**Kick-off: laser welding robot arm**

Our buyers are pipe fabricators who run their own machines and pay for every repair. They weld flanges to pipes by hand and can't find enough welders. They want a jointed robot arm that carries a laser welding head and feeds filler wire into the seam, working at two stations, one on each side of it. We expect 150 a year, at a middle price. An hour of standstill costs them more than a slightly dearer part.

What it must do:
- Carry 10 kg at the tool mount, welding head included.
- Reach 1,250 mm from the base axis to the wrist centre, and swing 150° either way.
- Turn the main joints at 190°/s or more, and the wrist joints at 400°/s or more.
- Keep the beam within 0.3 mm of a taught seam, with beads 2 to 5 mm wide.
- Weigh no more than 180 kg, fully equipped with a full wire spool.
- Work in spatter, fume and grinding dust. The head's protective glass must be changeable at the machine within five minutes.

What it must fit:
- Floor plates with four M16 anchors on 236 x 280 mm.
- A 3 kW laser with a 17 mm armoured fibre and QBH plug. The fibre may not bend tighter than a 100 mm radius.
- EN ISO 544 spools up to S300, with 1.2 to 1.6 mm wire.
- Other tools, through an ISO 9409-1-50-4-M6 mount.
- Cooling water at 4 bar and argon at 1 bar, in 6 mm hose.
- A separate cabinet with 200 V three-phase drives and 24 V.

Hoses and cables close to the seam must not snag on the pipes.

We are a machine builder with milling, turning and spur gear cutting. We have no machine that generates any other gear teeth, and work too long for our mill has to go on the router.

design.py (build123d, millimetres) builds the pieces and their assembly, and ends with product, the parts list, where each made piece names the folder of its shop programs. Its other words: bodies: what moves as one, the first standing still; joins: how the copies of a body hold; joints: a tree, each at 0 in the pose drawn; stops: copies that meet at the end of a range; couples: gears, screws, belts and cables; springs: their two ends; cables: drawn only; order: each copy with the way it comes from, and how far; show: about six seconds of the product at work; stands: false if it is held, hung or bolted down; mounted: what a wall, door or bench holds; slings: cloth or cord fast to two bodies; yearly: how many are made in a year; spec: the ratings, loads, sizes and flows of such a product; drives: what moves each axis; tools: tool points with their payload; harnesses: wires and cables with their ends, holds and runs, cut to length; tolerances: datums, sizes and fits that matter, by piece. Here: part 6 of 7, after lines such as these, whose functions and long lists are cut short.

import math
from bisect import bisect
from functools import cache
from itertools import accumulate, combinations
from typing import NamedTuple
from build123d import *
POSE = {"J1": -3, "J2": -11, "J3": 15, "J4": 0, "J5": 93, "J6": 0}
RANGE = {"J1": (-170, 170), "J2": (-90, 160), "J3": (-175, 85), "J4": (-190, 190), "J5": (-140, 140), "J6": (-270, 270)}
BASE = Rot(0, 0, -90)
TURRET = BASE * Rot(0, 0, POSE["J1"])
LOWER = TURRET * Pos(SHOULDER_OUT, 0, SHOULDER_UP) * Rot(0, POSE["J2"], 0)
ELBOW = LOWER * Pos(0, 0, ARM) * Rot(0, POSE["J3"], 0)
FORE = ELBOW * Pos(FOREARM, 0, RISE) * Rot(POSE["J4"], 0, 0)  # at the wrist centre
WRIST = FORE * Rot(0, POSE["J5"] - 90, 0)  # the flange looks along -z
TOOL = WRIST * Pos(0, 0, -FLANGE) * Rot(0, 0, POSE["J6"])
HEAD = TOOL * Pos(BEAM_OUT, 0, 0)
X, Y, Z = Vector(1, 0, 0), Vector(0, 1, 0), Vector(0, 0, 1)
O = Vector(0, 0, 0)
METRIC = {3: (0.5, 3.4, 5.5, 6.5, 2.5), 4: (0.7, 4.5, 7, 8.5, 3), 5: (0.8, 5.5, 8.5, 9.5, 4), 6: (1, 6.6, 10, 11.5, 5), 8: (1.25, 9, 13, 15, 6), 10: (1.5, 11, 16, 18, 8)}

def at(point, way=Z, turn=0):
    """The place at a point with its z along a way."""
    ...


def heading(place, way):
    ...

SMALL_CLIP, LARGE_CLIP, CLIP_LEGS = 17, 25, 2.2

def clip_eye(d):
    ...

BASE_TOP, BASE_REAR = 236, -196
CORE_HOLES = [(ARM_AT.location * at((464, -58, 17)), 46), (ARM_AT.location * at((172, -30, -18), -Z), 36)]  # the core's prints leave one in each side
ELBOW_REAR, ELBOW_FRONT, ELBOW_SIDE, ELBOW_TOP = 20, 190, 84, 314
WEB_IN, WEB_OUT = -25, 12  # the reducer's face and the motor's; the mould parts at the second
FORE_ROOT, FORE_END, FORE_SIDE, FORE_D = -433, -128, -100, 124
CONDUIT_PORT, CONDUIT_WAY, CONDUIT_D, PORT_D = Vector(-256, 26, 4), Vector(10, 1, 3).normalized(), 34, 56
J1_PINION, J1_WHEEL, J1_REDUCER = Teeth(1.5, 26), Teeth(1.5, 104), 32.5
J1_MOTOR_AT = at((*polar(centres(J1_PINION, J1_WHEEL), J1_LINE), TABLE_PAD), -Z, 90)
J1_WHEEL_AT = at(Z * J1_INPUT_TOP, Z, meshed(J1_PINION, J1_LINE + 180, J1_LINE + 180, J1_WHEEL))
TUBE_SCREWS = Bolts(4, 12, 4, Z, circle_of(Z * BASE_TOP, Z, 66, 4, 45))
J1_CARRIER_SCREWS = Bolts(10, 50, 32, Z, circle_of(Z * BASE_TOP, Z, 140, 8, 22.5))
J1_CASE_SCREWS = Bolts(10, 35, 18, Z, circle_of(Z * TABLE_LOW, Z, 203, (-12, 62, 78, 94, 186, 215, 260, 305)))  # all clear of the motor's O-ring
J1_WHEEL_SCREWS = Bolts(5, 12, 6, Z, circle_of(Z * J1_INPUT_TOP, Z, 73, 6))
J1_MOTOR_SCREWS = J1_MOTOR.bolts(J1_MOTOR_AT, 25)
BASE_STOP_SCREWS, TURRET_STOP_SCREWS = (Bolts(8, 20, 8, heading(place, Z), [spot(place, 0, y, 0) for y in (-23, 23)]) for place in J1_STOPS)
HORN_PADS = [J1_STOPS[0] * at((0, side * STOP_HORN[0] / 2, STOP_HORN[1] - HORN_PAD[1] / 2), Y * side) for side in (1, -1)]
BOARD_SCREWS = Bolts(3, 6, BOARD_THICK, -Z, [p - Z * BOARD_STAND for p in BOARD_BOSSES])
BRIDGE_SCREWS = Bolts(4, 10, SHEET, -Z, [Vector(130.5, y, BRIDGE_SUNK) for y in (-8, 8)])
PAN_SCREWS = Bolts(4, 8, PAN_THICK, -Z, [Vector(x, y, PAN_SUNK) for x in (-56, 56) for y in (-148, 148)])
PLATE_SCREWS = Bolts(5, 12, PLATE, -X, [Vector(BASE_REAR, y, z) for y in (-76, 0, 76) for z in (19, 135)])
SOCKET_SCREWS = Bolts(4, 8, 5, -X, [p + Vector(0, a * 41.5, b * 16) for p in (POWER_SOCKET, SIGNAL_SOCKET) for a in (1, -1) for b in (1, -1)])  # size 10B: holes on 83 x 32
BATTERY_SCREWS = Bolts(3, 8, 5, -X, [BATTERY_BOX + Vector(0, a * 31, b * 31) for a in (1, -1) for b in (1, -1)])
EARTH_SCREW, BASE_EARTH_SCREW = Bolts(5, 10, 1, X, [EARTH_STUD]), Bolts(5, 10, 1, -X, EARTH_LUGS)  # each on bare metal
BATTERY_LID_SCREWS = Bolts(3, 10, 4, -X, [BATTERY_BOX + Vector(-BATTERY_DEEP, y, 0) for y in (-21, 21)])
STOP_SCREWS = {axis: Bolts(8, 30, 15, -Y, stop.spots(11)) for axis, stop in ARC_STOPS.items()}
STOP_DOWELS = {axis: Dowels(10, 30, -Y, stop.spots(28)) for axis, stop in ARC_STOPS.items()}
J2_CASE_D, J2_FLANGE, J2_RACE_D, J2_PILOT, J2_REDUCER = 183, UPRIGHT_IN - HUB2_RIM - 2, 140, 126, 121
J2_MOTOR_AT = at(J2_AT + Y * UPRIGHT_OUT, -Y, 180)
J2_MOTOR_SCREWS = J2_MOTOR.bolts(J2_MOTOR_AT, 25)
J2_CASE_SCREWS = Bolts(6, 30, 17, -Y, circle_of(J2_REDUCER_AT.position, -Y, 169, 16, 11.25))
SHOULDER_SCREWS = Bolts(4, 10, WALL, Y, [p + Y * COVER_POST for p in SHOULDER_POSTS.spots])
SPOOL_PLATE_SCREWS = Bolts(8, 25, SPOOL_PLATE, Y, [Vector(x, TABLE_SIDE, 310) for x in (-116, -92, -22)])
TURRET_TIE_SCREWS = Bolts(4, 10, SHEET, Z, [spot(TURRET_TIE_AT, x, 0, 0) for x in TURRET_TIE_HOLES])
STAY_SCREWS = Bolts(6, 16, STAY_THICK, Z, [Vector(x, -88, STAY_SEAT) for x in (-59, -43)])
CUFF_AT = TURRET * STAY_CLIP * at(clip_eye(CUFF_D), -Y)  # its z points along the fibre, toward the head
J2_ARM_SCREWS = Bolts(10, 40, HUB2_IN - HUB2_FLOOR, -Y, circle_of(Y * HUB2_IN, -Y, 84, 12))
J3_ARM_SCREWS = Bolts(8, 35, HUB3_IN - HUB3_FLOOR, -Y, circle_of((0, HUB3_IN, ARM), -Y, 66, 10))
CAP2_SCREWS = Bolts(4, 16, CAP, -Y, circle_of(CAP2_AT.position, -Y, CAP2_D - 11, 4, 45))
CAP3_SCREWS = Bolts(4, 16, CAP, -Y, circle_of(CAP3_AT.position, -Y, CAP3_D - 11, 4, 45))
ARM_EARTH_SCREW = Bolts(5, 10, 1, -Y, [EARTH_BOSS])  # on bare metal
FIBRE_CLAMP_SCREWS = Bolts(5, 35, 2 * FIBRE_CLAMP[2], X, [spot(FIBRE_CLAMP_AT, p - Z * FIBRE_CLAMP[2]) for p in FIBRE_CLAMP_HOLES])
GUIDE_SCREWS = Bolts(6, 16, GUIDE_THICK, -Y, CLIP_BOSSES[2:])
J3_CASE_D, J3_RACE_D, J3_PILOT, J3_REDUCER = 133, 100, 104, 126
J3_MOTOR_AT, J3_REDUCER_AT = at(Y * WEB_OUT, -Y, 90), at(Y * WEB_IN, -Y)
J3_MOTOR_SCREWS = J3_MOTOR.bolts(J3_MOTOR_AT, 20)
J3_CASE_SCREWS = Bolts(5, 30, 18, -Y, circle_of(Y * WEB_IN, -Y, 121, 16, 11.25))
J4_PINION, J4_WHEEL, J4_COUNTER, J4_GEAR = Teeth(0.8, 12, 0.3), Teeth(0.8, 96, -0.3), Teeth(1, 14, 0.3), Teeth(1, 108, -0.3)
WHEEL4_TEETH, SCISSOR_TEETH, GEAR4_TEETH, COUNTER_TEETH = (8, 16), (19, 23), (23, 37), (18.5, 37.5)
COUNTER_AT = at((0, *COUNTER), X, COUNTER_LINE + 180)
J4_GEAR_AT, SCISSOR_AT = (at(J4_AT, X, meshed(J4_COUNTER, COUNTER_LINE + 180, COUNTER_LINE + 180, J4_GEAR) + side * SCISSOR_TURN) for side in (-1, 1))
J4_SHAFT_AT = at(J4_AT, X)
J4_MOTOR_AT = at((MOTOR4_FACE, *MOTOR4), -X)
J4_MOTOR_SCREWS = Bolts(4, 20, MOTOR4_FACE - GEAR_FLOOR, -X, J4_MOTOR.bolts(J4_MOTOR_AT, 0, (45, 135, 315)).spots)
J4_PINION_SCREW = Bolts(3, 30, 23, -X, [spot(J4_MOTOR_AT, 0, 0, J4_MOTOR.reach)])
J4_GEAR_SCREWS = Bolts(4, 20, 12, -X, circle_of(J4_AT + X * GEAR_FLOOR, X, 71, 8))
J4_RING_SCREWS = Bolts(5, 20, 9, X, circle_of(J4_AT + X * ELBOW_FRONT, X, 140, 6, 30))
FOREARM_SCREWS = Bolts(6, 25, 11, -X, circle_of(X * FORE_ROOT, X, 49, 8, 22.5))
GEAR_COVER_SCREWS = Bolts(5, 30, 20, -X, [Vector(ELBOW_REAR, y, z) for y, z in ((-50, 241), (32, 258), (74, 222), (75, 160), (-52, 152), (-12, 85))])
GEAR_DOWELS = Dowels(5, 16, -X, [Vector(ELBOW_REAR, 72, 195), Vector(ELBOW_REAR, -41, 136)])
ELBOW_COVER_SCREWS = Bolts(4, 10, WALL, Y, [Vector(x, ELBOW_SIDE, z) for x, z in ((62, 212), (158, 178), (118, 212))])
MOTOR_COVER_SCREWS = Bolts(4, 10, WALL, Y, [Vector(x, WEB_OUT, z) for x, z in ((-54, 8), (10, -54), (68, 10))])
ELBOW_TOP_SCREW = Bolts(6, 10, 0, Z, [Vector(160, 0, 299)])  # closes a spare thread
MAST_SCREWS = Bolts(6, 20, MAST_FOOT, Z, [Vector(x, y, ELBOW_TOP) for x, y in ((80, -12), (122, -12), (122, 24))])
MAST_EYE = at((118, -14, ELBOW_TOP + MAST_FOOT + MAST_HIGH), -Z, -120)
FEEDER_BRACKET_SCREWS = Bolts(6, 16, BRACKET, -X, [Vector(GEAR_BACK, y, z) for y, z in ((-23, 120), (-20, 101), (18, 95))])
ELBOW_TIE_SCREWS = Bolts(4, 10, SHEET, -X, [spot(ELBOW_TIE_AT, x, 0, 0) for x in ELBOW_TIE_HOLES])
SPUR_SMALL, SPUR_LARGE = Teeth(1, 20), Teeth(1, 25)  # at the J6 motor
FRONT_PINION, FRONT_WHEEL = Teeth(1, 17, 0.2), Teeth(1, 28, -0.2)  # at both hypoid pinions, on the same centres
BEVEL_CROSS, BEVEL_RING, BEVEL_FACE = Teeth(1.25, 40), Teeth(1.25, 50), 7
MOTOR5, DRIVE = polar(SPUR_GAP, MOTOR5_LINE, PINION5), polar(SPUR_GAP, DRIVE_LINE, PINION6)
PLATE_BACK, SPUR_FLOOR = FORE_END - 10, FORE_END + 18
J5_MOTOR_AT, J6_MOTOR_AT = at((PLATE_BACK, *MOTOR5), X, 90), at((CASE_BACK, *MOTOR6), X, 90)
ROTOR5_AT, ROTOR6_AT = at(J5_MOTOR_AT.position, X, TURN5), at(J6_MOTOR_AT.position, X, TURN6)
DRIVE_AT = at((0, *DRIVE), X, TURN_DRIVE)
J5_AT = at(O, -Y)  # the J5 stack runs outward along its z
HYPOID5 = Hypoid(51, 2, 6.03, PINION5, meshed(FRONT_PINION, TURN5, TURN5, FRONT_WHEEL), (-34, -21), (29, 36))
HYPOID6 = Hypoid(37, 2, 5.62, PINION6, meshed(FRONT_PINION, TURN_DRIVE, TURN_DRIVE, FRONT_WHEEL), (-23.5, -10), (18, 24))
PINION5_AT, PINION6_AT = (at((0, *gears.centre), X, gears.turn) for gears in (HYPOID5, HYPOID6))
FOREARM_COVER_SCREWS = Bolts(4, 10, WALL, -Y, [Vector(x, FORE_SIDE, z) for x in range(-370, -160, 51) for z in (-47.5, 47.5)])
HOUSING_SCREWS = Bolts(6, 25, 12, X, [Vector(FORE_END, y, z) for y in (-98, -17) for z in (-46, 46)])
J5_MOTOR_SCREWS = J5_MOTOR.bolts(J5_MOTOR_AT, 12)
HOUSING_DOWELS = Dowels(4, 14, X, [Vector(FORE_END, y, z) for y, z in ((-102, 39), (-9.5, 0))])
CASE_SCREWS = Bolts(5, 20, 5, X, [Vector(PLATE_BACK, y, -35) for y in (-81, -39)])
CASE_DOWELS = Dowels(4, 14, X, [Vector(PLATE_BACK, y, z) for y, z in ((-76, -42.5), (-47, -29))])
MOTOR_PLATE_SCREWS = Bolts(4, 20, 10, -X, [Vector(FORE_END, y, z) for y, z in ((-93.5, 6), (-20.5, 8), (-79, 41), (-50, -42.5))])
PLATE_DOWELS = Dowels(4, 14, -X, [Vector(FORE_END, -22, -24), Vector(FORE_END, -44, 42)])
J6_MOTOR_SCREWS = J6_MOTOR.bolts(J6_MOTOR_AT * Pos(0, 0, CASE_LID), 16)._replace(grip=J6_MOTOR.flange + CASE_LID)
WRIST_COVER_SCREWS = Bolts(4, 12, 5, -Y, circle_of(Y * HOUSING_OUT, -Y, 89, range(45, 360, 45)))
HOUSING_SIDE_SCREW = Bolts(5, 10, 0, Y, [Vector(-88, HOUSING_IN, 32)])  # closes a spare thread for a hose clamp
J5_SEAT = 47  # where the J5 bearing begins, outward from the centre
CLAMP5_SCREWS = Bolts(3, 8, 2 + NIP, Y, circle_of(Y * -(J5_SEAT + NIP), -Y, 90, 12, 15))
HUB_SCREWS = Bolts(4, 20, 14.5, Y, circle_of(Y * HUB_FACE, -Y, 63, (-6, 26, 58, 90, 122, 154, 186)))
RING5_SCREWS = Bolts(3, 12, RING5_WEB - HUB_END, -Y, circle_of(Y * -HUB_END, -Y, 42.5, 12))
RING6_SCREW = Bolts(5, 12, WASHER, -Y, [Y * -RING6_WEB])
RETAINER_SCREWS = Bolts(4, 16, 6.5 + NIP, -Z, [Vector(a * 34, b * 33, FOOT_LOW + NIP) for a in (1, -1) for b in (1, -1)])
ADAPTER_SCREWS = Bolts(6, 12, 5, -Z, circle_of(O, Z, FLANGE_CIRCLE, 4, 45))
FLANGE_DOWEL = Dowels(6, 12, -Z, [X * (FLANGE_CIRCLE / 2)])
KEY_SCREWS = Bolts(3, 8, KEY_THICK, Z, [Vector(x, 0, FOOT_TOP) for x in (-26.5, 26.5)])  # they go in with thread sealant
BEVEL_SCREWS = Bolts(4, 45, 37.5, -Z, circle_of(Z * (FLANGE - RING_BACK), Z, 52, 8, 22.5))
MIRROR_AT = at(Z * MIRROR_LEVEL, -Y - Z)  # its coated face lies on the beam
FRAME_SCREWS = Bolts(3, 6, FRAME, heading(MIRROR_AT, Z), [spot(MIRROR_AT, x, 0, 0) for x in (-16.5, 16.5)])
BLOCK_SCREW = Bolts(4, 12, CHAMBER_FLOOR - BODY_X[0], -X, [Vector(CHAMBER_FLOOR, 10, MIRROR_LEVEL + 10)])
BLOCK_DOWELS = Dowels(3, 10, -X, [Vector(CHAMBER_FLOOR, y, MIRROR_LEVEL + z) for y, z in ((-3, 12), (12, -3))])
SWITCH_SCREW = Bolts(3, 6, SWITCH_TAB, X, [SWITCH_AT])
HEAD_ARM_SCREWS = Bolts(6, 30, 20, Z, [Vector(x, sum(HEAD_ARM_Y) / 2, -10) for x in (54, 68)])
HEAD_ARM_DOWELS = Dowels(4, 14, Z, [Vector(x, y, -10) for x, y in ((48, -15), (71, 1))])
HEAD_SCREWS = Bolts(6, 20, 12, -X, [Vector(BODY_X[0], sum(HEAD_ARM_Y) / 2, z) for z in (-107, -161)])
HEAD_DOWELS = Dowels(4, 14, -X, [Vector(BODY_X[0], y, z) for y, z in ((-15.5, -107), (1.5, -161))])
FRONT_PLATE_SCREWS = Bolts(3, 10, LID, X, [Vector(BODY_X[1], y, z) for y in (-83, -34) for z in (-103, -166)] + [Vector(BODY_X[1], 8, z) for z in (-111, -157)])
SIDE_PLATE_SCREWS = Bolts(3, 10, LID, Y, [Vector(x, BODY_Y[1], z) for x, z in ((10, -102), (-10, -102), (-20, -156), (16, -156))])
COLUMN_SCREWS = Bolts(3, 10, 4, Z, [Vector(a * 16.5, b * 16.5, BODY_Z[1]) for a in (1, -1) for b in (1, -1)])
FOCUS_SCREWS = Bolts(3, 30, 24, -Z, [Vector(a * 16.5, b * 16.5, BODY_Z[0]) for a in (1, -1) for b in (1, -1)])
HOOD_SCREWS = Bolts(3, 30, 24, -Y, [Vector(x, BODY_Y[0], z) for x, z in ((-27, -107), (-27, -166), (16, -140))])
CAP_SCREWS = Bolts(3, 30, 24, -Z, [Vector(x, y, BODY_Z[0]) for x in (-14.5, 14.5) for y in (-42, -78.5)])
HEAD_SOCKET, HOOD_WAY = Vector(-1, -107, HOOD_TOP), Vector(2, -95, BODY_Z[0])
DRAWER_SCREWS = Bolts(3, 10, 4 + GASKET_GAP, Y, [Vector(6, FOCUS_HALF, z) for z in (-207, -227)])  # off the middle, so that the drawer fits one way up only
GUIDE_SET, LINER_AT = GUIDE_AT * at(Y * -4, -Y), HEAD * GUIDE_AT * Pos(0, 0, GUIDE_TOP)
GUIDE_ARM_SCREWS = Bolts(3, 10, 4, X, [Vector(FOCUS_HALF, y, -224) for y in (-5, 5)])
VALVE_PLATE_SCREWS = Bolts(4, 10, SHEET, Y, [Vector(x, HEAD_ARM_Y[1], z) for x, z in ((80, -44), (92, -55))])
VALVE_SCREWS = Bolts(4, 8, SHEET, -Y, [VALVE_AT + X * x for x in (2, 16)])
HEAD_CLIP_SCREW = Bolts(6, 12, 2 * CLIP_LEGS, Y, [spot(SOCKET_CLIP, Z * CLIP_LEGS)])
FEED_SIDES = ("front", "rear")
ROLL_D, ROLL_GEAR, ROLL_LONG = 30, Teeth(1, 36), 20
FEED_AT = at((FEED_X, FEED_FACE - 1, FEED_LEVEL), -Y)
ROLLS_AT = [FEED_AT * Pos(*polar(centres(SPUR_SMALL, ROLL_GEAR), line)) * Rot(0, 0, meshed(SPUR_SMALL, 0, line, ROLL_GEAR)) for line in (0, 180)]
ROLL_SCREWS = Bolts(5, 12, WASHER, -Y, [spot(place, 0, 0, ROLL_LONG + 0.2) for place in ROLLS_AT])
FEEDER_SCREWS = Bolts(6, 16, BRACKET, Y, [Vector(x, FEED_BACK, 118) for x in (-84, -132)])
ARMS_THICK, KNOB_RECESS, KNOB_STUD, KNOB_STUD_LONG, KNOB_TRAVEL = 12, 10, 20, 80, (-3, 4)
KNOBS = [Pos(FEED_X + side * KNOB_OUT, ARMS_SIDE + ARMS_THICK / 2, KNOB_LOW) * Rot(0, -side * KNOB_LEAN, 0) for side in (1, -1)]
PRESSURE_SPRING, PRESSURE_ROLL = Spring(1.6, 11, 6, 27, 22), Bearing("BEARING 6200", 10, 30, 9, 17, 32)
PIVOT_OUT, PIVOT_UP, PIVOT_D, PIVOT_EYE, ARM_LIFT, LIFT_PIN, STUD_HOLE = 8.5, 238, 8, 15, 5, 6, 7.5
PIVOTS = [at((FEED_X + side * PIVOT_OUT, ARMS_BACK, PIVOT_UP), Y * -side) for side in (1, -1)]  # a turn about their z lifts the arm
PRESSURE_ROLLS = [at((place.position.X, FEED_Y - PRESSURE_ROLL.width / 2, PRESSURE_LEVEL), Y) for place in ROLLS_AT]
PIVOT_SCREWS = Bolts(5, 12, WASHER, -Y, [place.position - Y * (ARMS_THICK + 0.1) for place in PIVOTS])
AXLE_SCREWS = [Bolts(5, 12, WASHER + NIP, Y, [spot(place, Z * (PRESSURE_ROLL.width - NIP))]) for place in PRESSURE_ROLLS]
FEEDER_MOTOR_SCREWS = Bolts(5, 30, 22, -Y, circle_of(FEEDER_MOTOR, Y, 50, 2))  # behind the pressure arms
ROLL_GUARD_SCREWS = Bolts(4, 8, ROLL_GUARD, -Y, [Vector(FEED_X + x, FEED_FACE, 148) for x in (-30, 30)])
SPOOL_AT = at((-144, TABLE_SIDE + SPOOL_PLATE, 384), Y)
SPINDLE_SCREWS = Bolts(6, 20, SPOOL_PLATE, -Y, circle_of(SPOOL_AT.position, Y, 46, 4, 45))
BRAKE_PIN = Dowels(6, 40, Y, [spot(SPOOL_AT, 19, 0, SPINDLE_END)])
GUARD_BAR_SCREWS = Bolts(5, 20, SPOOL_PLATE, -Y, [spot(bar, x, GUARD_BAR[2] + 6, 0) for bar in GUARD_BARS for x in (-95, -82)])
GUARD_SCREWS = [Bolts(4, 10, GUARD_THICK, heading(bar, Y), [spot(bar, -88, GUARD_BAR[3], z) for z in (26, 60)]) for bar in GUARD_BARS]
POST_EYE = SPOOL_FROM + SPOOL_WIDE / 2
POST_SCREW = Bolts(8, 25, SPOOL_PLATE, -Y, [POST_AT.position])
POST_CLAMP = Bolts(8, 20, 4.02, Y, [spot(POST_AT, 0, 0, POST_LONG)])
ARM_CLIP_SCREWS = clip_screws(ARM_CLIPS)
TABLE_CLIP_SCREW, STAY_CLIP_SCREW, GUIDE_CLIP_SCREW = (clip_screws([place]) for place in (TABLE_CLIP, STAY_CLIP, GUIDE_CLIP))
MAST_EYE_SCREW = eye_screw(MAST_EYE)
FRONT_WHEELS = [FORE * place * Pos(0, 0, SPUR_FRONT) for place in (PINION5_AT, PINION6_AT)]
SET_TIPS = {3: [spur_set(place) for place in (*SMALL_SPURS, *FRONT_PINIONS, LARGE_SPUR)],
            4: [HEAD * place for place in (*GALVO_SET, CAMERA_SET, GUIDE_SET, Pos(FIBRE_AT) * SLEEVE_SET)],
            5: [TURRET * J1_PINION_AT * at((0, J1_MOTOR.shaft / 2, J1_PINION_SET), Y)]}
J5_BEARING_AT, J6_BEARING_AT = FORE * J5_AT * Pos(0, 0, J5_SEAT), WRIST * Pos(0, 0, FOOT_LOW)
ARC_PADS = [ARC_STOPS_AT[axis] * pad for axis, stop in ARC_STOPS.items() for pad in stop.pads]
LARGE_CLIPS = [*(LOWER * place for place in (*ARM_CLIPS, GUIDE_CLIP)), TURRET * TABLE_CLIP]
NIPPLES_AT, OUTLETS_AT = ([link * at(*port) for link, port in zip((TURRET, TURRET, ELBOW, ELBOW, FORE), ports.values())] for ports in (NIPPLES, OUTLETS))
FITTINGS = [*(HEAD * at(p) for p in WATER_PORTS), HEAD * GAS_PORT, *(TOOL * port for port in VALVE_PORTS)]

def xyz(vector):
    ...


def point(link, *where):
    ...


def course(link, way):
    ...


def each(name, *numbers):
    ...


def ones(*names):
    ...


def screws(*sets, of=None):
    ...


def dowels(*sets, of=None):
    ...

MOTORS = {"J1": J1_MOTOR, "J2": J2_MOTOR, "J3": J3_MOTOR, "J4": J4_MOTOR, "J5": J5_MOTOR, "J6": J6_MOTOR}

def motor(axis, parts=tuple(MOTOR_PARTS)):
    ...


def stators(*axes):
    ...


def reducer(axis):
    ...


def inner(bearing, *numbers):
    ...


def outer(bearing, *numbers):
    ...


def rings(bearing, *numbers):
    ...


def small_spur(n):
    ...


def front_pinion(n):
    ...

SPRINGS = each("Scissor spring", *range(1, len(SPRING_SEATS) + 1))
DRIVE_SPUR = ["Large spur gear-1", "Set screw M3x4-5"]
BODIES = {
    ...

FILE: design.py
    "elbow": [*ones("Elbow housing", "J3 reducer case", "Elbow cover", "J3 motor cover", "Needle bearing", "J4 seal ring", "J4 front seal", "J4 rear seal", "J4 gear cover", "Elbow tie bracket",
                    "Mast foot", "Mast", "Mast cap", "Feeder bracket", "Feeder body", "Feeder motor", "Roll guard", "Feeder inlet", "Liner collet", "Elbow cable bush", "O-ring 66x2"), "O-ring 106x2-2",
              *stators("J3", "J4"), *outer("J4 bearing", 1, 2), *outer("Bearing 698", 1), *each("Heavy washer", 2, 3, 4, 5), *each("Knob stud", 1, 2),
              "J3 stop-1", *each("Stop buffer", 3, 4), *each("Grease nipple", 3, 4), *each("Outlet plug", 3, 4), "Fibre eye-1", "Compression limiter-1"],
    "J3 rotor": ones("J3 motor rotor", "J3 reducer input"),
    "J4 rotor": ones("J4 motor rotor", "J4 pinion"),
    "J4 countershaft": [*ones("J4 countershaft", "J4 wheel"), *inner("Bearing 698", 1)],
    "J4 scissor": ["J4 scissor gear-1"],
    "feed shaft": ["Feeder shaft-1", *small_spur(2)],
    "front roll": ["Feed roll-1"],
    "rear roll": ["Feed roll-2"],
    **{f"{side} {name}": copies for n, side in enumerate(FEED_SIDES, 1) for name, copies in (
        ("pressure arm", [f"{side.title()} pressure arm-1", *inner("Pressure roll", n), f"Heavy washer-{n + 5}", f"Pressure spring-{n}"]),
        ("pressure roll", outer("Pressure roll", n)), ("knob", [f"Feeder knob-{n}"]))},
    "forearm": [*ones("Forearm", "J4 shaft", "J4 gear", "Forearm cover", "Motor plate", "J6 gear case", "J6 case lid", "Wrist housing", "Wrist cover", "J5 clamp ring", "Tie post",
                      "J4 preload ring", "Circlip", "O-ring 74x2", "J5 seal", "Port grommet", "Wrist conduit"), *each("J4 bore bush", 1, 2), *SPRINGS,
                *stators("J5", "J6"), *inner("J4 bearing", 1, 2), *outer("J5 bearing", 1), *outer("Pinion bearing", 1, 2, 3, 4), *outer("Bearing 698", 2, 3),
                *each("Pinion needle bearing", 1, 2), *each("Pinion ring nut", 1, 2), "Grease nipple-5", "Outlet plug-5"],
    "J5 rotor": ["J5 motor rotor-1", *front_pinion(1)],
    "J6 rotor": ["J6 motor rotor-1", *small_spur(1)],
    "J6 drive shaft": ["J6 drive shaft-1", *front_pinion(2), *DRIVE_SPUR, *each("Key 2x10", 1, 2), *inner("Bearing 698", 2, 3)],
    **{f"{axis} pinion": [f"{axis} hypoid pinion-1", f"Pinion sleeve-{n}", f"Key 2x10-{n + 2}", f"Front spur wheel-{n}", f"Pinion nut-{n}", *inner("Pinion bearing", 2 * n - 1, 2 * n)]
       for n, axis in enumerate(("J5", "J6"), 1)},
    "wrist": [*ones("Wrist body", "J5 hub", "J5 hypoid ring", "J5 ring shim", "J6 retainer", "J6 seal", "J6 inner seal", "Conduit key", "Cable swivel"), *inner("J5 bearing", 1), *outer("J6 bearing", 1), *outer("Cross bearing", 1, 2)],
    "J6 cross shaft": [*ones("Cross bevel gear", "J6 hypoid ring", "Cross shaft spacer", "Heavy washer"), *each("Cross shaft shim", 1, 2), *inner("Cross bearing", 1, 2)],

    "tool": [*ones("Tool flange", "Ring bevel gear", "Ring gear shim", "Flange adapter", "Head arm", "Valve plate", "Gas valve", "Head body", "Head front plate", "Mirror", "Head side plate",
                   "Galvo hood", "Hood cable bush", "Galvo cap", "Head socket", "Head plug", "Camera column", "Camera", "Collimator tube", "Collimating lens", "Fibre socket", "Fibre plug",
                   "Focus block", "Focusing lens", "Window drawer", "Protective window", "Nozzle tube", "Nozzle tip", "Guide arm", "Wire holder", "Wire tube", "Liner fitting",
                   "Water plug", "Drawer gasket", "Window ring", "Mirror block", "Mirror frame", "Thermal switch", "Lens spacer", "O-ring 17x1.5",
                   "Chamber O-ring", "Hood gasket", "Cap gasket", "Camera filter", "O-ring 24x1.5", "Focus sleeve", "Focus ring"), "Socket nut-2", *each("O-ring 22x1.5", 1, 2, 3, 4), *inner("J6 bearing", 1),
             *each("Galvo scanner", 1, 2), *each("Hose fitting", 1, 2, 3, 4, 5), *each("Set screw M4x5", 1, 2, 3, 4, 5), *ones("Socket clamp", "Small cable clamp", "Clamp nut")]}

# Bearing rings that aren't listed are push fits, shut in between shoulders.
# Seals and dowels are sold oversize, and drawn at the size of their holes
JOINS = [
    *([a, b, "press"] for b, rings_on in {
        "Turret-1": ["J1 tube seal-1", *dowels(STOP_DOWELS["J2"])],
        "Spindle-1": dowels(BRAKE_PIN),
        "Lower arm-1": [*ones("Large core plug", "Small core plug"), *each("Stop pin", 1, 2)],
        "Elbow housing-1": [*outer("J4 bearing", 1), "Needle bearing-1", "Elbow cable bush-1", *dowels(GEAR_DOWELS, STOP_DOWELS["J3"])],
        "J4 countershaft-1": ["J4 wheel-1"],
        "Fibre eye-1": ["Compression limiter-1"],
        "J4 gear-1": ["J4 bore bush-1"],
        "J4 shaft-1": ["J4 bore bush-2"],
        "Forearm-1": ["Port grommet-1", *dowels(HOUSING_DOWELS)],
        "J4 seal ring-1": ["J4 front seal-1"],
        "J4 gear cover-1": ["J4 rear seal-1", *outer("Bearing 698", 1)],
        "J6 gear case-1": [*outer("Bearing 698", 2), *dowels(CASE_DOWELS)],
        "Motor plate-1": outer("Bearing 698", 3),
        "Wrist housing-1": [*dowels(PLATE_DOWELS), *each("Pinion needle bearing", 1, 2)],
        "Cross bevel gear-1": ["J6 hypoid ring-1"],
        "J5 hub-1": outer("Cross bearing", 1, 2),
        "J5 clamp ring-1": ["J5 seal-1"],
        "Wrist body-1": ["J6 inner seal-1"],
        "J6 retainer-1": ["J6 seal-1"],
        "Tool flange-1": dowels(FLANGE_DOWEL),
        "Head arm-1": dowels(HEAD_ARM_DOWELS),
        "Head body-1": dowels(HEAD_DOWELS),
        "Mirror block-1": dowels(BLOCK_DOWELS),
        "Window drawer-1": ["Window ring-1"],
        "Galvo hood-1": ["Hood cable bush-1"]}.items() for a in rings_on),
    *([ring, seat, "glue"] for ring, seat in zip(inner("Bearing 698", 1, 2, 3), ones("J4 countershaft", "J6 drive shaft", "J6 drive shaft"))),  # retaining compound
    ["Sleeve cuff-1", "Sleeve clamp-1", "clamp"], ["Socket clamp-1", "Fibre socket-1", "clamp"],
    ["Wrist conduit-1", "Port grommet-1", "press"],
    *([f"J1 stop pad-{n}", "J1 stop-1", "glue"] for n in (1, 2)),
    *([f"Stop buffer-{n}", f"{axis} stop-1", "glue"] for n, axis in enumerate(("J2", "J2", "J3", "J3"), 1)),
    ["Mast-1", "Mast foot-1", "weld"], ["Mast cap-1", "Mast-1", "weld"],
    ["Wire tube-1", "Wire holder-1", "solder"]]  # silver-brazed with a torch


def hinge(name, on, moves, place, **more):
    """A hinge about the z of a place; the robot's axes have their ranges."""
    travel = {"range": [end - POSE[name] for end in RANGE[name]]} if name in RANGE else {}
    return {"name": name, "type": "hinge", "on": on, "moves": moves, "at": xyz(place.position), "axis": course(place, Z), **travel, **more}


def shaft(name, on, place, **more):
    return hinge(name, on, name, place, **more)


JOINTS = [
    hinge("J1", "base", "turret", BASE * Pos(0, 0, BASE_TOP + 30)),
    hinge("J2", "turret", "lower arm", LOWER * at(O, Y)),
    hinge("J3", "lower arm", "elbow", ELBOW * at(Y * WEB_IN, Y)),
    hinge("J4", "elbow", "forearm", ELBOW * J4_SHAFT_AT * Pos(0, 0, ELBOW_FRONT)),
    hinge("J5", "forearm", "wrist", FORE * at(Y * -J5_SEAT, Y)),
    hinge("J6", "wrist", "tool", J6_BEARING_AT),
    shaft("J1 input", "turret", TURRET * J1_WHEEL_AT),
    shaft("J1 rotor", "turret", TURRET * at(J1_MOTOR_AT.position)),
    shaft("J2 rotor", "turret", TURRET * at(J2_MOTOR_AT.position, Y)),
    shaft("J3 rotor", "elbow", ELBOW * J3_MOTOR_AT),
    shaft("J4 countershaft", "elbow", ELBOW * COUNTER_AT),
    shaft("J4 scissor", "elbow", ELBOW * SCISSOR_AT * Pos(0, 0, GEAR4_TEETH[0])),
    shaft("J4 rotor", "elbow", ELBOW * at(J4_MOTOR_AT.position, X)),
    shaft("J5 pinion", "forearm", FORE * PINION5_AT * Pos(0, 0, SPUR_FLOOR)),
    shaft("J5 rotor", "forearm", FORE * ROTOR5_AT),
    shaft("J6 cross shaft", "wrist", WRIST * J5_AT * Pos(0, 0, J5_SEAT)),
    shaft("J6 pinion", "forearm", FORE * PINION6_AT * Pos(0, 0, SPUR_FLOOR)),
    shaft("J6 drive shaft", "forearm", FORE * DRIVE_AT * Pos(0, 0, PLATE_BACK)),
    shaft("J6 rotor", "forearm", FORE * ROTOR6_AT),
    shaft("feed shaft", "elbow", ELBOW * FEED_AT),
    shaft("front roll", "elbow", ELBOW * ROLLS_AT[0]),
    shaft("rear roll", "elbow", ELBOW * ROLLS_AT[1]),
    *(joint for n, (side, pivot, roll, knob) in enumerate(zip(FEED_SIDES, PIVOTS, PRESSURE_ROLLS, KNOBS), 1) for joint in (
        shaft(f"{side} pressure arm", "elbow", ELBOW * pivot, range=[0, ARM_LIFT]),
        shaft(f"{side} pressure roll", f"{side} pressure arm", ELBOW * roll),
        shaft(f"{side} knob", "elbow", ELBOW * knob, type="screw", pitch=METRIC[6][0], range=[360 * way / METRIC[6][0] for way in KNOB_TRAVEL], holds_by=[f"Pressure spring-{n}", f"Feeder knob-{n}"]))),
    shaft("spool", "turret", TURRET * SPOOL_AT * Pos(0, 0, POST_EYE), holds_by=["Brake pad-1", "Spool-1"])]


def couple(follows, drive, ratio, *between, **more):
    return {"follows": follows, "drive": drive, "ratio": ratio, "between": list(between), **more}


SPUR_RATIO, FRONT_RATIO = -SPUR_LARGE.count / SPUR_SMALL.count, -FRONT_WHEEL.count / FRONT_PINION.count
# J5 also carries the cross shaft round, which the J6 motor makes up for; and the spool is turned by the wire. Neither is a couple here
COUPLES = [
    couple("J1 input", "J1", -J1_REDUCER, "J1 reducer input-1", "J1 reducer carrier-1", unit=True),
    couple("J1 rotor", "J1 input", -J1_WHEEL.count / J1_PINION.count, "J1 pinion-1", "J1 centre gear-1"),
    couple("J2 rotor", "J2", J2_REDUCER, "J2 reducer input-1", "J2 reducer carrier-1", unit=True),
    couple("J3 rotor", "J3", J3_REDUCER, "J3 reducer input-1", "J3 reducer carrier-1", unit=True),
    couple("J4 countershaft", "J4", -J4_GEAR.count / J4_COUNTER.count, "J4 countershaft-1", "J4 gear-1"),
    couple("J4 scissor", "J4 countershaft", -J4_COUNTER.count / J4_GEAR.count, "J4 scissor gear-1", "J4 countershaft-1"),
    couple("J4 rotor", "J4 countershaft", -J4_WHEEL.count / J4_PINION.count, "J4 pinion-1", "J4 wheel-1"),
    couple("J5 pinion", "J5", HYPOID5.hand * HYPOID5.ratio, "J5 hypoid pinion-1", "J5 hypoid ring-1", unit=True),
    couple("J5 rotor", "J5 pinion", FRONT_RATIO, "Front spur pinion-1", "Front spur wheel-1"),
    couple("J6 cross shaft", "J6", BEVEL_RING.count / BEVEL_CROSS.count, "Cross bevel gear-1", "Ring bevel gear-1"),
    couple("J6 pinion", "J6 cross shaft", HYPOID6.hand * HYPOID6.ratio, "J6 hypoid pinion-1", "J6 hypoid ring-1", unit=True),
    couple("J6 drive shaft", "J6 pinion", FRONT_RATIO, "Front spur pinion-2", "Front spur wheel-2"),
    couple("J6 rotor", "J6 drive shaft", SPUR_RATIO, "Small spur gear-1", "Large spur gear-1"),
    *(couple(roll, "feed shaft", -SPUR_SMALL.count / ROLL_GEAR.count, f"Feed roll-{n}", "Small spur gear-2") for n, roll in enumerate(("front roll", "rear roll"), 1)),
    *(couple(f"{side} pressure roll", f"{side} roll", ROLL_D / PRESSURE_ROLL.outside, *outer("Pressure roll", n), f"Feed roll-{n}", friction=True) for n, side in enumerate(FEED_SIDES, 1))]
STOPS = [stop for n, side in enumerate(FEED_SIDES, 1) for stop in (
    {"joint": f"{side} pressure arm", "at": 0, "between": [*outer("Pressure roll", n), f"Feed roll-{n}"]},
    {"joint": f"{side} pressure arm", "at": ARM_LIFT, "between": [f"{side.title()} pressure arm-1", "Feeder body-1"]})]
RATINGS = {"J1": (400, 1100, 210), "J2": (600, 1500, 190), "J3": (245, 600, 210), "J4": (55, 130, 400), "J5": (28, 75, 400), "J6": (18, 45, 600)}  # N m rated and peak, degrees a second


# ---------------------------------------------------------------- order of assembly
def put(link, way, travel, *copies):
    return {"put": list(copies), "from": course(link, way), "travel": travel}


def lead(link, moves, *copies):
    return {"put": list(copies), "path": [xyz(heading(link, move)) for move in moves]}


def fasten(link, *sets):
    return [put(link, bolts.way, bolts.length + 2, *screws(bolts)) for bolts in sets]


def bolt_on(link, bolts, travel, *copies):
    """Pieces come from the side of their screws' heads, and the screws follow."""
    return [put(link, bolts.way, travel, *copies), *fasten(link, bolts)]


def group(name, first, *steps):
    return {"group": name, "steps": [{"put": first if isinstance(first, list) else [first]}, *steps]}


def set_screw(size, n):
    return put(SET_TIPS[size][n - 1], Z, 14, f"Set screw M{size}x{size + 1}-{n}")


def spur_on(link, way, copies):
    return [put(link, way, 22, copies[0]), set_screw(3, int(copies[1][-1]))]


def screw_in(places, name, *numbers):
    return [put(places[n - 1], Z, 16, f"{name}-{n}") for n in numbers]


def grease_ports(*numbers):
    return screw_in(NIPPLES_AT, "Grease nipple", *numbers) + screw_in(OUTLETS_AT, "Outlet plug", *numbers)


def pin(link, *sets):
    return [put(link, pins.way, pins.length / 2 + 2, *dowels(pins)) for pins in sets]


def pinion_group(axis, n):
    return group(f"{axis} pinion", f"{axis} hypoid pinion-1", put(FORE, -X, 55, *rings("Pinion bearing", 2 * n - 1)), put(FORE, -X, 45, *rings("Pinion bearing", 2 * n)),
                 put(FORE, -X, 35, f"Pinion sleeve-{n}"), put(FRONT_WHEELS[n - 1], X, 6, f"Key 2x10-{n + 2}"))


def arc_stop_on(link, axis, *numbers):
    bonded = group(f"{axis} stop", f"{axis} stop-1", *(put(ARC_PADS[n - 1], Z, 10, f"Stop buffer-{n}") for n in numbers))
    return [bonded, *pin(link, STOP_DOWELS[axis]), put(link, -Y, 60, f"@{axis} stop"), put(link, -Y, 65, *screws(STOP_SCREWS[axis]))]


ORDER = [
    group("base", "Base-1", put(BASE, -Z, 210, *each("Board standoff", 1, 2, 3, 4)), *bolt_on(BASE, BOARD_SCREWS, 200, "Encoder board-1"),
          *bolt_on(BASE, BRIDGE_SCREWS, 95, "Base tie bridge-1"), *bolt_on(BASE, PAN_SCREWS, 15, "Cable pan-1")), {"put": ["@base"]},
    *bolt_on(BASE, TUBE_SCREWS, 20, "Cable tube-1"), put(BASE, Z, 85, "O-ring 50x2-1"),
    *bolt_on(BASE, J1_CARRIER_SCREWS, 110, *reducer("J1")),
    *bolt_on(TURRET, J1_WHEEL_SCREWS, 40, "J1 centre gear-1"),
    group("J1 stop", "J1 stop-1", *(put(BASE * place, Z, 8, f"J1 stop pad-{n}") for n, place in enumerate(HORN_PADS, 1))),
    *bolt_on(BASE, BASE_STOP_SCREWS, 80, "@J1 stop"), put(BASE, Z, 40, "O-ring 186x2-1"),
    group("turret", "Turret-1", *bolt_on(TURRET, TURRET_STOP_SCREWS, 20, "J1 stop-2"), *grease_ports(1, 2), put(TURRET, -Z, 40, "J1 tube seal-1")),
    *bolt_on(TURRET, J1_CASE_SCREWS, 90, "@turret"),
    *bolt_on(TURRET, TURRET_TIE_SCREWS, 40, "Turret tie bracket-1"),
    group("J1 motor", motor("J1"), put(TURRET, -Z, 30, "J1 pinion-1"), set_screw(5, 1)),
    put(TURRET, Z, 15, "O-ring 91x2-1"), *bolt_on(TURRET, J1_MOTOR_SCREWS, 60, "@J1 motor"),
    group("J2 reducer", reducer("J2"), put(TURRET, Y, 25, "O-ring 128x2-1")), put(TURRET, -Y, 40, "@J2 reducer"), put(TURRET, -Y, 65, *screws(J2_CASE_SCREWS)),
    put(TURRET, Y, 12, "O-ring 106x2-1"), *bolt_on(TURRET, J2_MOTOR_SCREWS, 60, *motor("J2")),
    *arc_stop_on(TURRET, "J2", 1, 2),
    put(TURRET, Y, 20, *each("Cover standoff", 1, 2)),
    group("lower arm", "Lower arm-1", put(LOWER, Y, 40, *each("Stop pin", 1, 2)),
          *(put(LOWER * place, Z, 20, f"{name} core plug-1") for name, (place, _) in zip(("Large", "Small"), CORE_HOLES))),
    *bolt_on(LOWER, J2_ARM_SCREWS, 40, "@lower arm"),
    group("J3 reducer", reducer("J3"), put(ELBOW, Y, 35, "O-ring 106x2-2")),
    group("J4 shaft", "J4 shaft-1", put(ELBOW, -X, 220, "J4 bore bush-2")),
    group("elbow", "Elbow housing-1", *bolt_on(ELBOW, J3_CASE_SCREWS, 60, "@J3 reducer"), put(ELBOW, Y, 12, "O-ring 66x2-1"), *bolt_on(ELBOW, J3_MOTOR_SCREWS, 80, *motor("J3")),
          *arc_stop_on(ELBOW, "J3", 3, 4), *grease_ports(3),
          put(ELBOW, -X, 40, *rings("J4 bearing", 1)), put(ELBOW, X, 20, *rings("J4 bearing", 2)), put(ELBOW, -X, 40, "Needle bearing-1"), *pin(ELBOW, GEAR_DOWELS),
          *bolt_on(ELBOW, J4_RING_SCREWS, 20, "J4 seal ring-1"), put(ELBOW, X, 20, "J4 front seal-1"), put(ELBOW, X, 180, "@J4 shaft"),
          lead(ELBOW, [X * 21, Y * 110], *motor("J4")), *fasten(ELBOW, J4_MOTOR_SCREWS), *bolt_on(ELBOW, J4_PINION_SCREW, 30, "J4 pinion-1")),
    put(ELBOW, Y, 60, "@elbow"), *fasten(LOWER, J3_ARM_SCREWS),
    *bolt_on(LOWER, CAP2_SCREWS, 20, "J2 hub cap-1"), *bolt_on(LOWER, CAP3_SCREWS, 20, "J3 hub cap-1"), *bolt_on(LOWER, GUIDE_SCREWS, 20, "Cable bracket-1"),
    put(FORE, X, 20, "Forearm-1"), *fasten(FORE, FOREARM_SCREWS), lead(FORE, [X * 60, Y * -140], "Tie post-1"), *pin(FORE, HOUSING_DOWELS),
    group("J4 gear", "J4 gear-1", put(ELBOW, -X, 10, *SPRINGS), put(ELBOW, -X, 35, "J4 scissor gear-1"), put(ELBOW, -X, 30, "Circlip-1"),
          put(ELBOW, -X, 55, "J4 bore bush-1")),
    put(ELBOW, -X, 30, "J4 preload ring-1"), put(ELBOW, -X, 40, "@J4 gear"), put(ELBOW, -X, 35, *screws(J4_GEAR_SCREWS)),
    group("countershaft", "J4 countershaft-1", put(ELBOW, -X, 25, "J4 wheel-1"), put(ELBOW, -X, 12, *rings("Bearing 698", 1))),
    put(ELBOW, -X, 60, "@countershaft"),
    group("gear cover", "J4 gear cover-1", put(ELBOW, X, 30, "J4 rear seal-1"), *grease_ports(4)),
    *bolt_on(ELBOW, GEAR_COVER_SCREWS, 40, "@gear cover"),
    *bolt_on(ELBOW, ELBOW_TIE_SCREWS, 20, "Elbow tie bracket-1"),
    group("J5 hub", "J5 hub-1", put(WRIST, Y, 15, *rings("Cross bearing", 1)), put(WRIST, Y, 5, "Cross shaft shim-1"), put(WRIST, Y, 45, "Cross bevel gear-1"),
          put(WRIST, -Y, 30, "Cross shaft spacer-1"), put(WRIST, -Y, 30, *rings("Cross bearing", 2)), put(WRIST, -Y, 20, "Cross shaft shim-2"),
          put(WRIST, -Y, 30, *rings("J5 bearing", 1)), put(WRIST, -Y, 20, "J5 ring shim-1"), *bolt_on(WRIST, RING5_SCREWS, 20, "J5 hypoid ring-1"),
          put(WRIST, -Y, 20, "J6 hypoid ring-1"), *bolt_on(WRIST, RING6_SCREW, 20, "Heavy washer-1")),
    pinion_group("J5", 1), pinion_group("J6", 2),
    group("flange", "Tool flange-1", put(WRIST, Z, 70, "J6 seal-1"), put(WRIST, Z, 70, "J6 retainer-1"), put(WRIST, Z, 60, *rings("J6 bearing", 1)), put(WRIST, Z, 50, "Ring gear shim-1"),
          put(WRIST, Z, 50, "Ring bevel gear-1"), *fasten(TOOL, BEVEL_SCREWS)),
    group("J5 motor", motor("J5"), *spur_on(FORE, X, front_pinion(1))),
    group("J6 motor", motor("J6"), *spur_on(FORE, X, small_spur(1))),
    group("drive shaft", "J6 drive shaft-1", put(FORE, -X, 30, *rings("Bearing 698", 2)), put(FORE * DRIVE_AT, X, 6, "Key 2x10-1"), *spur_on(FORE, -X, DRIVE_SPUR)),
    group("J6 drive", "J6 gear case-1", put(FORE, -X, 170, "@drive shaft"), put(FORE, -X, 10, "J6 case lid-1"), *bolt_on(FORE, J6_MOTOR_SCREWS, 40, "@J6 motor"),
          *pin(FORE, CASE_DOWELS)),
    group("wrist motors", "Motor plate-1", put(FORE, -X, 12, *rings("Bearing 698", 3)), *bolt_on(FORE, J5_MOTOR_SCREWS, 40, "@J5 motor"), put(FORE, -X, 140, "@J6 drive"),
          *fasten(FORE, CASE_SCREWS), put(FORE * DRIVE_AT, X, 4, "Key 2x10-2"), *spur_on(FORE, X, front_pinion(2))),
    group("wrist cover", "Wrist cover-1", put(FORE, Y, 10, "O-ring 74x2-1")),
    group("clamp ring", "J5 clamp ring-1", put(FORE, Y, 10, "J5 seal-1")),
    group("wrist body", "Wrist body-1", put(WRIST, -Z, 60, "J6 inner seal-1")),
    group("wrist", "Wrist housing-1", put(FORE, -X, 100, *each("Pinion needle bearing", 1, 2)), put(FORE, -X, 130, "@J5 pinion"), put(FORE, -X, 130, "@J6 pinion"),
          put(FORE, -X, 35, *each("Pinion ring nut", 1, 2)), put(FORE, -X, 25, *each("Front spur wheel", 1, 2)), put(FORE, -X, 10, *each("Pinion nut", 1, 2)),
          put(FORE, Y, 80, "@J5 hub"), *bolt_on(FORE, CLAMP5_SCREWS, 30, "@clamp ring"), *fasten(FORE, HOUSING_SIDE_SCREW),
          *bolt_on(FORE, WRIST_COVER_SCREWS, 20, "@wrist cover"), *grease_ports(5),
          *bolt_on(WRIST, HUB_SCREWS, 40, "@wrist body"), *bolt_on(WRIST, RETAINER_SCREWS, 60, "@flange"),
          *pin(FORE, PLATE_DOWELS), put(FORE, -X, 30, "@wrist motors"),
          *(lead(FORE, [X * -24, (p - Vector(FORE_END, *MOTOR5)) * 1.5], copy) for p, copy in zip(MOTOR_PLATE_SCREWS.spots, screws(MOTOR_PLATE_SCREWS)))),
    group("connector plate", "Connector plate-1", put(BASE, -X, 20, "Power socket-1"), *bolt_on(BASE, SOCKET_SCREWS, 20, "Signal socket-1"), *bolt_on(BASE, BATTERY_SCREWS, 20, "Battery box-1"), *fasten(BASE, EARTH_SCREW),
          put(BASE, -X, 20, "Earth nut-1", "Process socket-1", *each("Hose union", 1, 2, 3)), put(BASE, X, 10, "Socket nut-1")),
    put(FORE, CONDUIT_WAY, 40, "Port grommet-1"),
    # The harnesses are made up on the connector plate at the bench, and pulled in here through the base's rear window.
    # Earth screws and clips then close on them, and the plate shuts the window
    *fasten(BASE, BASE_EARTH_SCREW), *bolt_on(TURRET, TABLE_CLIP_SCREW, 12, "Large cable clamp-5"),
    put(LOWER, -Y, 20, *each("Large cable clamp", 1, 2, 3)), *fasten(LOWER, ARM_CLIP_SCREWS, ARM_EARTH_SCREW), *bolt_on(LOWER, GUIDE_CLIP_SCREW, 20, "Large cable clamp-4"),
    put(ELBOW, -Y, 50, "Elbow cable bush-1"),
    *bolt_on(BASE, PLATE_SCREWS, 30, "@connector plate"),
    put(BASE, -X, 60, *each("Cell", 1, 2, 3, 4)), *bolt_on(BASE, BATTERY_LID_SCREWS, 10, "Battery lid-1"),
    # The wrist stops 80 short, where the J5 motor's sockets are still outside the forearm, and is plugged; the slack is drawn back through the side window as it goes home
    put(FORE, X, 270, "@wrist"), *(lead(FORE, [X * 26, Z * p.Z], copy) for p, copy in zip(HOUSING_SCREWS.spots, screws(HOUSING_SCREWS))),
    put(WRIST, Z, 20, "Cable swivel-1"), {"put": ["Wrist conduit-1"], "in_place": "threaded"}, put(WRIST, Y, 40, "Conduit key-1"), *fasten(WRIST, KEY_SCREWS),
    group("mast", "Mast foot-1", put(ELBOW, Z, 10, "Mast-1"), put(ELBOW, Z, 10, "Mast cap-1")),
    *bolt_on(ELBOW, MAST_SCREWS, 20, "@mast"), *fasten(ELBOW, ELBOW_TOP_SCREW),
    *bolt_on(ELBOW, FEEDER_BRACKET_SCREWS, 20, "Feeder bracket-1"),
    *(group(f"{side} pressure arm", f"{side.title()} pressure arm-1", put(ELBOW, Y, 14, *rings("Pressure roll", n)), *bolt_on(ELBOW, bolts, 10, f"Heavy washer-{n + 5}"))
      for n, (side, bolts) in enumerate(zip(FEED_SIDES, AXLE_SCREWS), 1)),
    group("feeder", ones("Feeder body", "Feeder motor", "Feeder shaft"), *fasten(ELBOW, FEEDER_MOTOR_SCREWS), *spur_on(ELBOW, -Y, small_spur(2)), put(ELBOW, -Y, 35, *each("Feed roll", 1, 2)),
          *bolt_on(ELBOW, ROLL_SCREWS, 10, *each("Heavy washer", 2, 3)), *(put(ELBOW, -Y, 40, f"@{side} pressure arm") for side in FEED_SIDES),
          *bolt_on(ELBOW, PIVOT_SCREWS, 10, *each("Heavy washer", 4, 5)), *(put(ELBOW * knob, Z, 52, f"{name}-{n}") for n, knob in enumerate(KNOBS, 1) for name in ("Knob stud", "Pressure spring")),
          *screw_in([ELBOW * knob for knob in KNOBS], "Feeder knob", 1, 2),
          put(ELBOW, -X, 20, "Feeder inlet-1"), put(ELBOW, X, 12, "Liner collet-1"), *bolt_on(ELBOW, ROLL_GUARD_SCREWS, 40, "Roll guard-1")),
    put(ELBOW, -Y, 10, "@feeder"), *fasten(ELBOW, FEEDER_SCREWS),
    group("spool holder", "Spool plate-1", put(TURRET, Y, 10, "Spindle-1", *each("Guard bar", 1, 2), "Conduit post-1"), *fasten(TURRET, SPINDLE_SCREWS, GUARD_BAR_SCREWS, POST_SCREW),
          put(TURRET, Z, 40, "Conduit end-1"), *fasten(TURRET, POST_CLAMP), *pin(TURRET, BRAKE_PIN), put(TURRET, Y, 55, "Brake stud-1")),
    *bolt_on(TURRET, SPOOL_PLATE_SCREWS, 30, "@spool holder"), put(TURRET, Y, 70, "Spool guard-1"), *fasten(TURRET, *GUARD_SCREWS),
    put(TURRET, Y, 120, "Spool-1", "Wire coil-1"), put(TURRET, Y, 20, "Brake pad-1"), put(TURRET, Y, 75, "Brake plate-1"), put(TURRET, Y, 55, "Brake spring-1"),
    put(TURRET, Y, 25, "Brake knob-1"),
    *pin(TOOL, FLANGE_DOWEL),
    group("focus sleeve", "Focus sleeve-1", put(HEAD, -Z, 35, "Focus ring-1"), put(HEAD, -Z, 10, "O-ring 22x1.5-4")),
    group("collimator", "Collimator tube-1", *(put(HEAD, Z, 70, copy) for copy in ones("Collimating lens", "O-ring 17x1.5", "Lens spacer")), put(HEAD, Z, 30, "@focus sleeve"), set_screw(4, 5),
          put(HEAD, -Z, 15, "O-ring 24x1.5-1")),
    group("hood", "Galvo hood-1", put(HEAD, -Z, 10, "Hood cable bush-1"), lead(HEAD, [Z * -20, Y * 40], "Head socket-1"), put(HEAD, Z, 20, "Socket nut-2")),
    group("camera column", "Camera column-1", put(HEAD, -Z, 10, "Camera filter-1"), put(HEAD, -Z, 10, "O-ring 22x1.5-3")),
    group("mirror", "Mirror block-1", *pin(HEAD, BLOCK_DOWELS), put(HEAD * MIRROR_AT, Z, 10, "O-ring 22x1.5-2"), put(HEAD * MIRROR_AT, Z, 10, "Mirror-1"),
          *bolt_on(HEAD, FRAME_SCREWS, 10, "Mirror frame-1")),
    group("drawer", "Window drawer-1", put(HEAD, -Y, 40, "Drawer gasket-1"), put(HEAD, Z, 10, "Protective window-1"), put(HEAD, Z, 10, "Window ring-1")),
    group("focus block", "Focus block-1", put(HEAD, Z, 10, "Focusing lens-1"), put(HEAD, Z, 10, "O-ring 22x1.5-1"), *bolt_on(HEAD, DRAWER_SCREWS, 40, "@drawer"),
          *screw_in(FITTINGS, "Hose fitting", 3)),
    group("valve", "Gas valve-1", *screw_in(FITTINGS, "Hose fitting", 4, 5), *bolt_on(TOOL, VALVE_SCREWS, 10, "Valve plate-1")),
    group("wire guide", "Guide arm-1", put(LINER_AT, Z, 70, "Wire holder-1"), set_screw(4, 4), put(LINER_AT, -Z, 75, "Wire tube-1"), put(LINER_AT, Z, 10, "Liner fitting-1")),

    group("head", "Head body-1", put(HEAD, -Y, 10, "Water plug-1"), put(HEAD, -Y, 35, "Galvo scanner-1"), set_screw(4, 1), put(HEAD, -Z, 50, "Galvo scanner-2"), set_screw(4, 2),
          put(HEAD, -Y, 40, "Hood gasket-1"), put(HEAD, -Z, 25, "Cap gasket-1"), put(HEAD, X, 60, "@mirror"), *fasten(HEAD, BLOCK_SCREW), *bolt_on(HEAD, SWITCH_SCREW, 55, "Thermal switch-1"),
          put(HEAD, X, 10, "Chamber O-ring-1"), *bolt_on(HEAD, FRONT_PLATE_SCREWS, 10, "Head front plate-1"), *bolt_on(HEAD, SIDE_PLATE_SCREWS, 10, "Head side plate-1"),
          *bolt_on(HEAD, HOOD_SCREWS, 40, "@hood"), put(HEAD, Z, 15, "Head plug-1"), *bolt_on(HEAD, CAP_SCREWS, 25, "Galvo cap-1"),
          *bolt_on(HEAD, COLUMN_SCREWS, 10, "@camera column"), put(HEAD, Z, 50, "Camera-1"), set_screw(4, 3), *screw_in(FITTINGS, "Hose fitting", 1, 2), put(HEAD, Z, 20, "@collimator"),
          *bolt_on(HEAD, FOCUS_SCREWS, 10, "@focus block"), put(HEAD, -Z, 12, "Nozzle tube-1"), put(HEAD, -Z, 16, "Nozzle tip-1"), *bolt_on(HEAD, GUIDE_ARM_SCREWS, 20, "@wire guide"),
          *pin(HEAD, HEAD_DOWELS), *bolt_on(HEAD, HEAD_SCREWS, 10, "Head arm-1"), *pin(TOOL, HEAD_ARM_DOWELS), *bolt_on(TOOL, HEAD_ARM_SCREWS, 10, "Flange adapter-1")),
    *bolt_on(TOOL, ADAPTER_SCREWS, 30, "@head"), *bolt_on(TOOL, VALVE_PLATE_SCREWS, 10, "@valve"),
    *bolt_on(TURRET, SHOULDER_SCREWS, 200, "Shoulder cover-1"), *bolt_on(ELBOW, MOTOR_COVER_SCREWS, 160, "J3 motor cover-1"),
    *bolt_on(ELBOW, ELBOW_COVER_SCREWS, 100, "Elbow cover-1"), *bolt_on(FORE, FOREARM_COVER_SCREWS, 20, "Forearm cover-1"),
    group("eye", "Fibre eye-1", put(ELBOW * MAST_EYE, -Z, 12, "Compression limiter-1")), *bolt_on(ELBOW, MAST_EYE_SCREW, 20, "@eye"),
    put(LOWER, X, 20, "Fibre clamp half-1"), *bolt_on(LOWER, FIBRE_CLAMP_SCREWS, 20, "Fibre clamp half-2"),
    group("cuff", "Sleeve clamp-1", put(CUFF_AT, -Z, 40, "Sleeve cuff-1")), group("stay", "Sleeve stay-1", *bolt_on(TURRET, STAY_CLIP_SCREW, 20, "@cuff")), *bolt_on(TURRET, STAY_SCREWS, 20, "@stay"),
    put(HEAD, Z, 20, "Fibre socket-1", "Fibre plug-1"),
    put(HEAD, Z, 150, "Socket clamp-1"), *bolt_on(HEAD, HEAD_CLIP_SCREW, 12, "Small cable clamp-1"), put(HEAD, -Y, 10, "Clamp nut-1")]


# ---------------------------------------------------------------- wiring
# Rails, all from the controller's cabinet, whose stop button cuts the drives and lets the brakes close:
#   200 V three-phase, one servo amplifier an axis (J1 6.5 A, J2 9 A, J3 4.4 A, J4 2.6 A, J5 and J6 1.6 A): power socket, six cores in jacketed torsion cable to each motor
#   24 V brakes, 0.3 to 0.9 A each: two of those cores
#   24 V wire feeder, 3.5 A, and its tachometer: power socket, four-core cable in the arm's harness
#   5 V encoders, 0.75 A in all, and six data pairs: signal socket, encoder board, screened cable to each encoder
#   6 V backup for the absolute counts: four AA cells, encoder board
#   Screens: from each motor's frame pin by a drain wire to the board, by its plated holes and brass standoffs to the base, and on by the trunk to the controller
# From the laser's cabinet, by the process socket: 15 V galvo drives (1 A each) and their detectors, the head's interlock, 24 V gas valve (0.2 A), 12 V camera (0.2 A) and its video pair.
# Cooling water and shield gas come in by the three unions beside it.
def end(copy, by, link, where, out, **more):
    return {"on": copy, "by": by, "at": point(link, *where), "out": course(link, out), **more}


def hold(link, where, along, **by):
    return {**by, "at": point(link, *where), "along": course(link, along)}


def clipped(n):
    return hold(LARGE_CLIPS[n - 1], clip_eye(LARGE_CLIP), Y, by=f"Large cable clamp-{n}", after=f"Large cable clamp-{n}")


def fitting(n):
    return end(f"Hose fitting-{n}", "fitting", FITTINGS[n - 1], Z * 17, Z, after=HEAD_ON)


def via(link, *points):
    return [point(link, *p) for p in points]


def covered(cover, *run):
    return {"via": list(run), "cover": cover}


def motor_nets(axis):
    return [f"{axis}_U", f"{axis}_V", f"{axis}_W", "PE", f"{axis}_BRAKE+", f"{axis}_BRAKE-"]


def galvo_nets(axis):
    return [f"{axis}_{line}" for line in ("COIL+", "COIL-", "SENSE_A", "SENSE_B", "AGC", "COMMON")]


MOTOR_COLOURS = ("brown", "black", "grey", "green-yellow", "red", "blue")


def cable(kind, start, finish, nets, amps, first=1, second=1, screen=None):
    """Cores on pins that run on from first and second; screen: the two pins of its drain wire."""
    colours = MOTOR_COLOURS if "PE" in nets else ("red", "black", "orange", "blue", "white", "grey", "violet") * 2
    cores = [[net, str(first + k), str(second + k), colours[k], amps[min(k, len(amps) - 1)]] for k, net in enumerate(nets)]
    return {"kind": kind, "from": start, "to": finish, "cores": cores + ([["SHIELD", *map(str, screen), "drain", 0]] if screen else [])}


MOTORS_AT = {"J1": TURRET * J1_MOTOR_AT, "J2": TURRET * J2_MOTOR_AT, "J3": ELBOW * J3_MOTOR_AT, "J4": ELBOW * J4_MOTOR_AT, "J5": FORE * J5_MOTOR_AT, "J6": FORE * J6_MOTOR_AT}
LARGE_MOTOR_WIRES = {"J1": (1.5, 6.5), "J2": (1.5, 9)}  # mm2, amps; their brakes have cables of their own
MOTOR_WIRES = {"J3": (0.5, 4.4), "J4": (0.34, 2.6), "J5": (0.25, 1.6), "J6": (0.25, 1.6)}
GALVO_COLOURS, GALVO_AMPS = ("red", "black", "orange", "blue", "white", "grey"), (1, 1, 0.01, 0.01, 0.04, 0.04)
INTERLOCK = ["INTERLOCK_A", "INTERLOCK_B"]
# The head socket's pins 1 to 14, inside and out: both coils, then each galvo's detector with one line of the interlock; 15 to 17 take the screens
HEAD_NETS = [*galvo_nets("GX")[:2], *galvo_nets("GY")[:2], *galvo_nets("GX")[2:], INTERLOCK[0], *galvo_nets("GY")[2:], INTERLOCK[1]]
HEAD_PINS = {net: str(pin) for pin, net in enumerate(HEAD_NETS, 1)}


def solder_cups(x, nets):
    """A row of cups on the head socket's back."""
    row = HEAD_SOCKET + Vector(x, 0, -7)
    return end("Head socket-1", "solder", HEAD, row, -Z, pins={HEAD_PINS[net]: point(HEAD, row + Y * 1.5 * (k - (len(nets) - 1) / 2)) for k, net in enumerate(nets)})


BASE_LOOP = [(86, -76, 56), (16, -116, 36), (-66, -90, 36), (-80, -24, 60), (-46, 4, 120)]  # J1's twist is spread over this loop and the tube
BASE_OPEN = "Port grommet-1"  # the step after which the harnesses are laid
WRIST_ON, FEEDER_ON, HEAD_ON = (screws(bolts)[-1] for bolts in (HOUSING_SCREWS, FEEDER_SCREWS, HEAD_CLIP_SCREW))
MOTOR_ENDS = {"J5": {"keyed": "numbered sleeves"}, "J6": {"keyed": "numbered sleeves", "after": WRIST_ON}}  # J5 is plugged while the wrist is held off, J6 through the side window
# J1's and J2's plugs stand in the open and are sealed circular ones; the others are latching crimp housings under the covers
MOTOR_PLUGS = {axis: ("M17 7", "M12 8") if axis in LARGE_MOTOR_WIRES else ("Micro-Fit 2x3", "Nano-Fit 2x3") for axis in MOTORS}
ARM_HARNESS = {
    "name": "Arm", "after": BASE_OPEN,
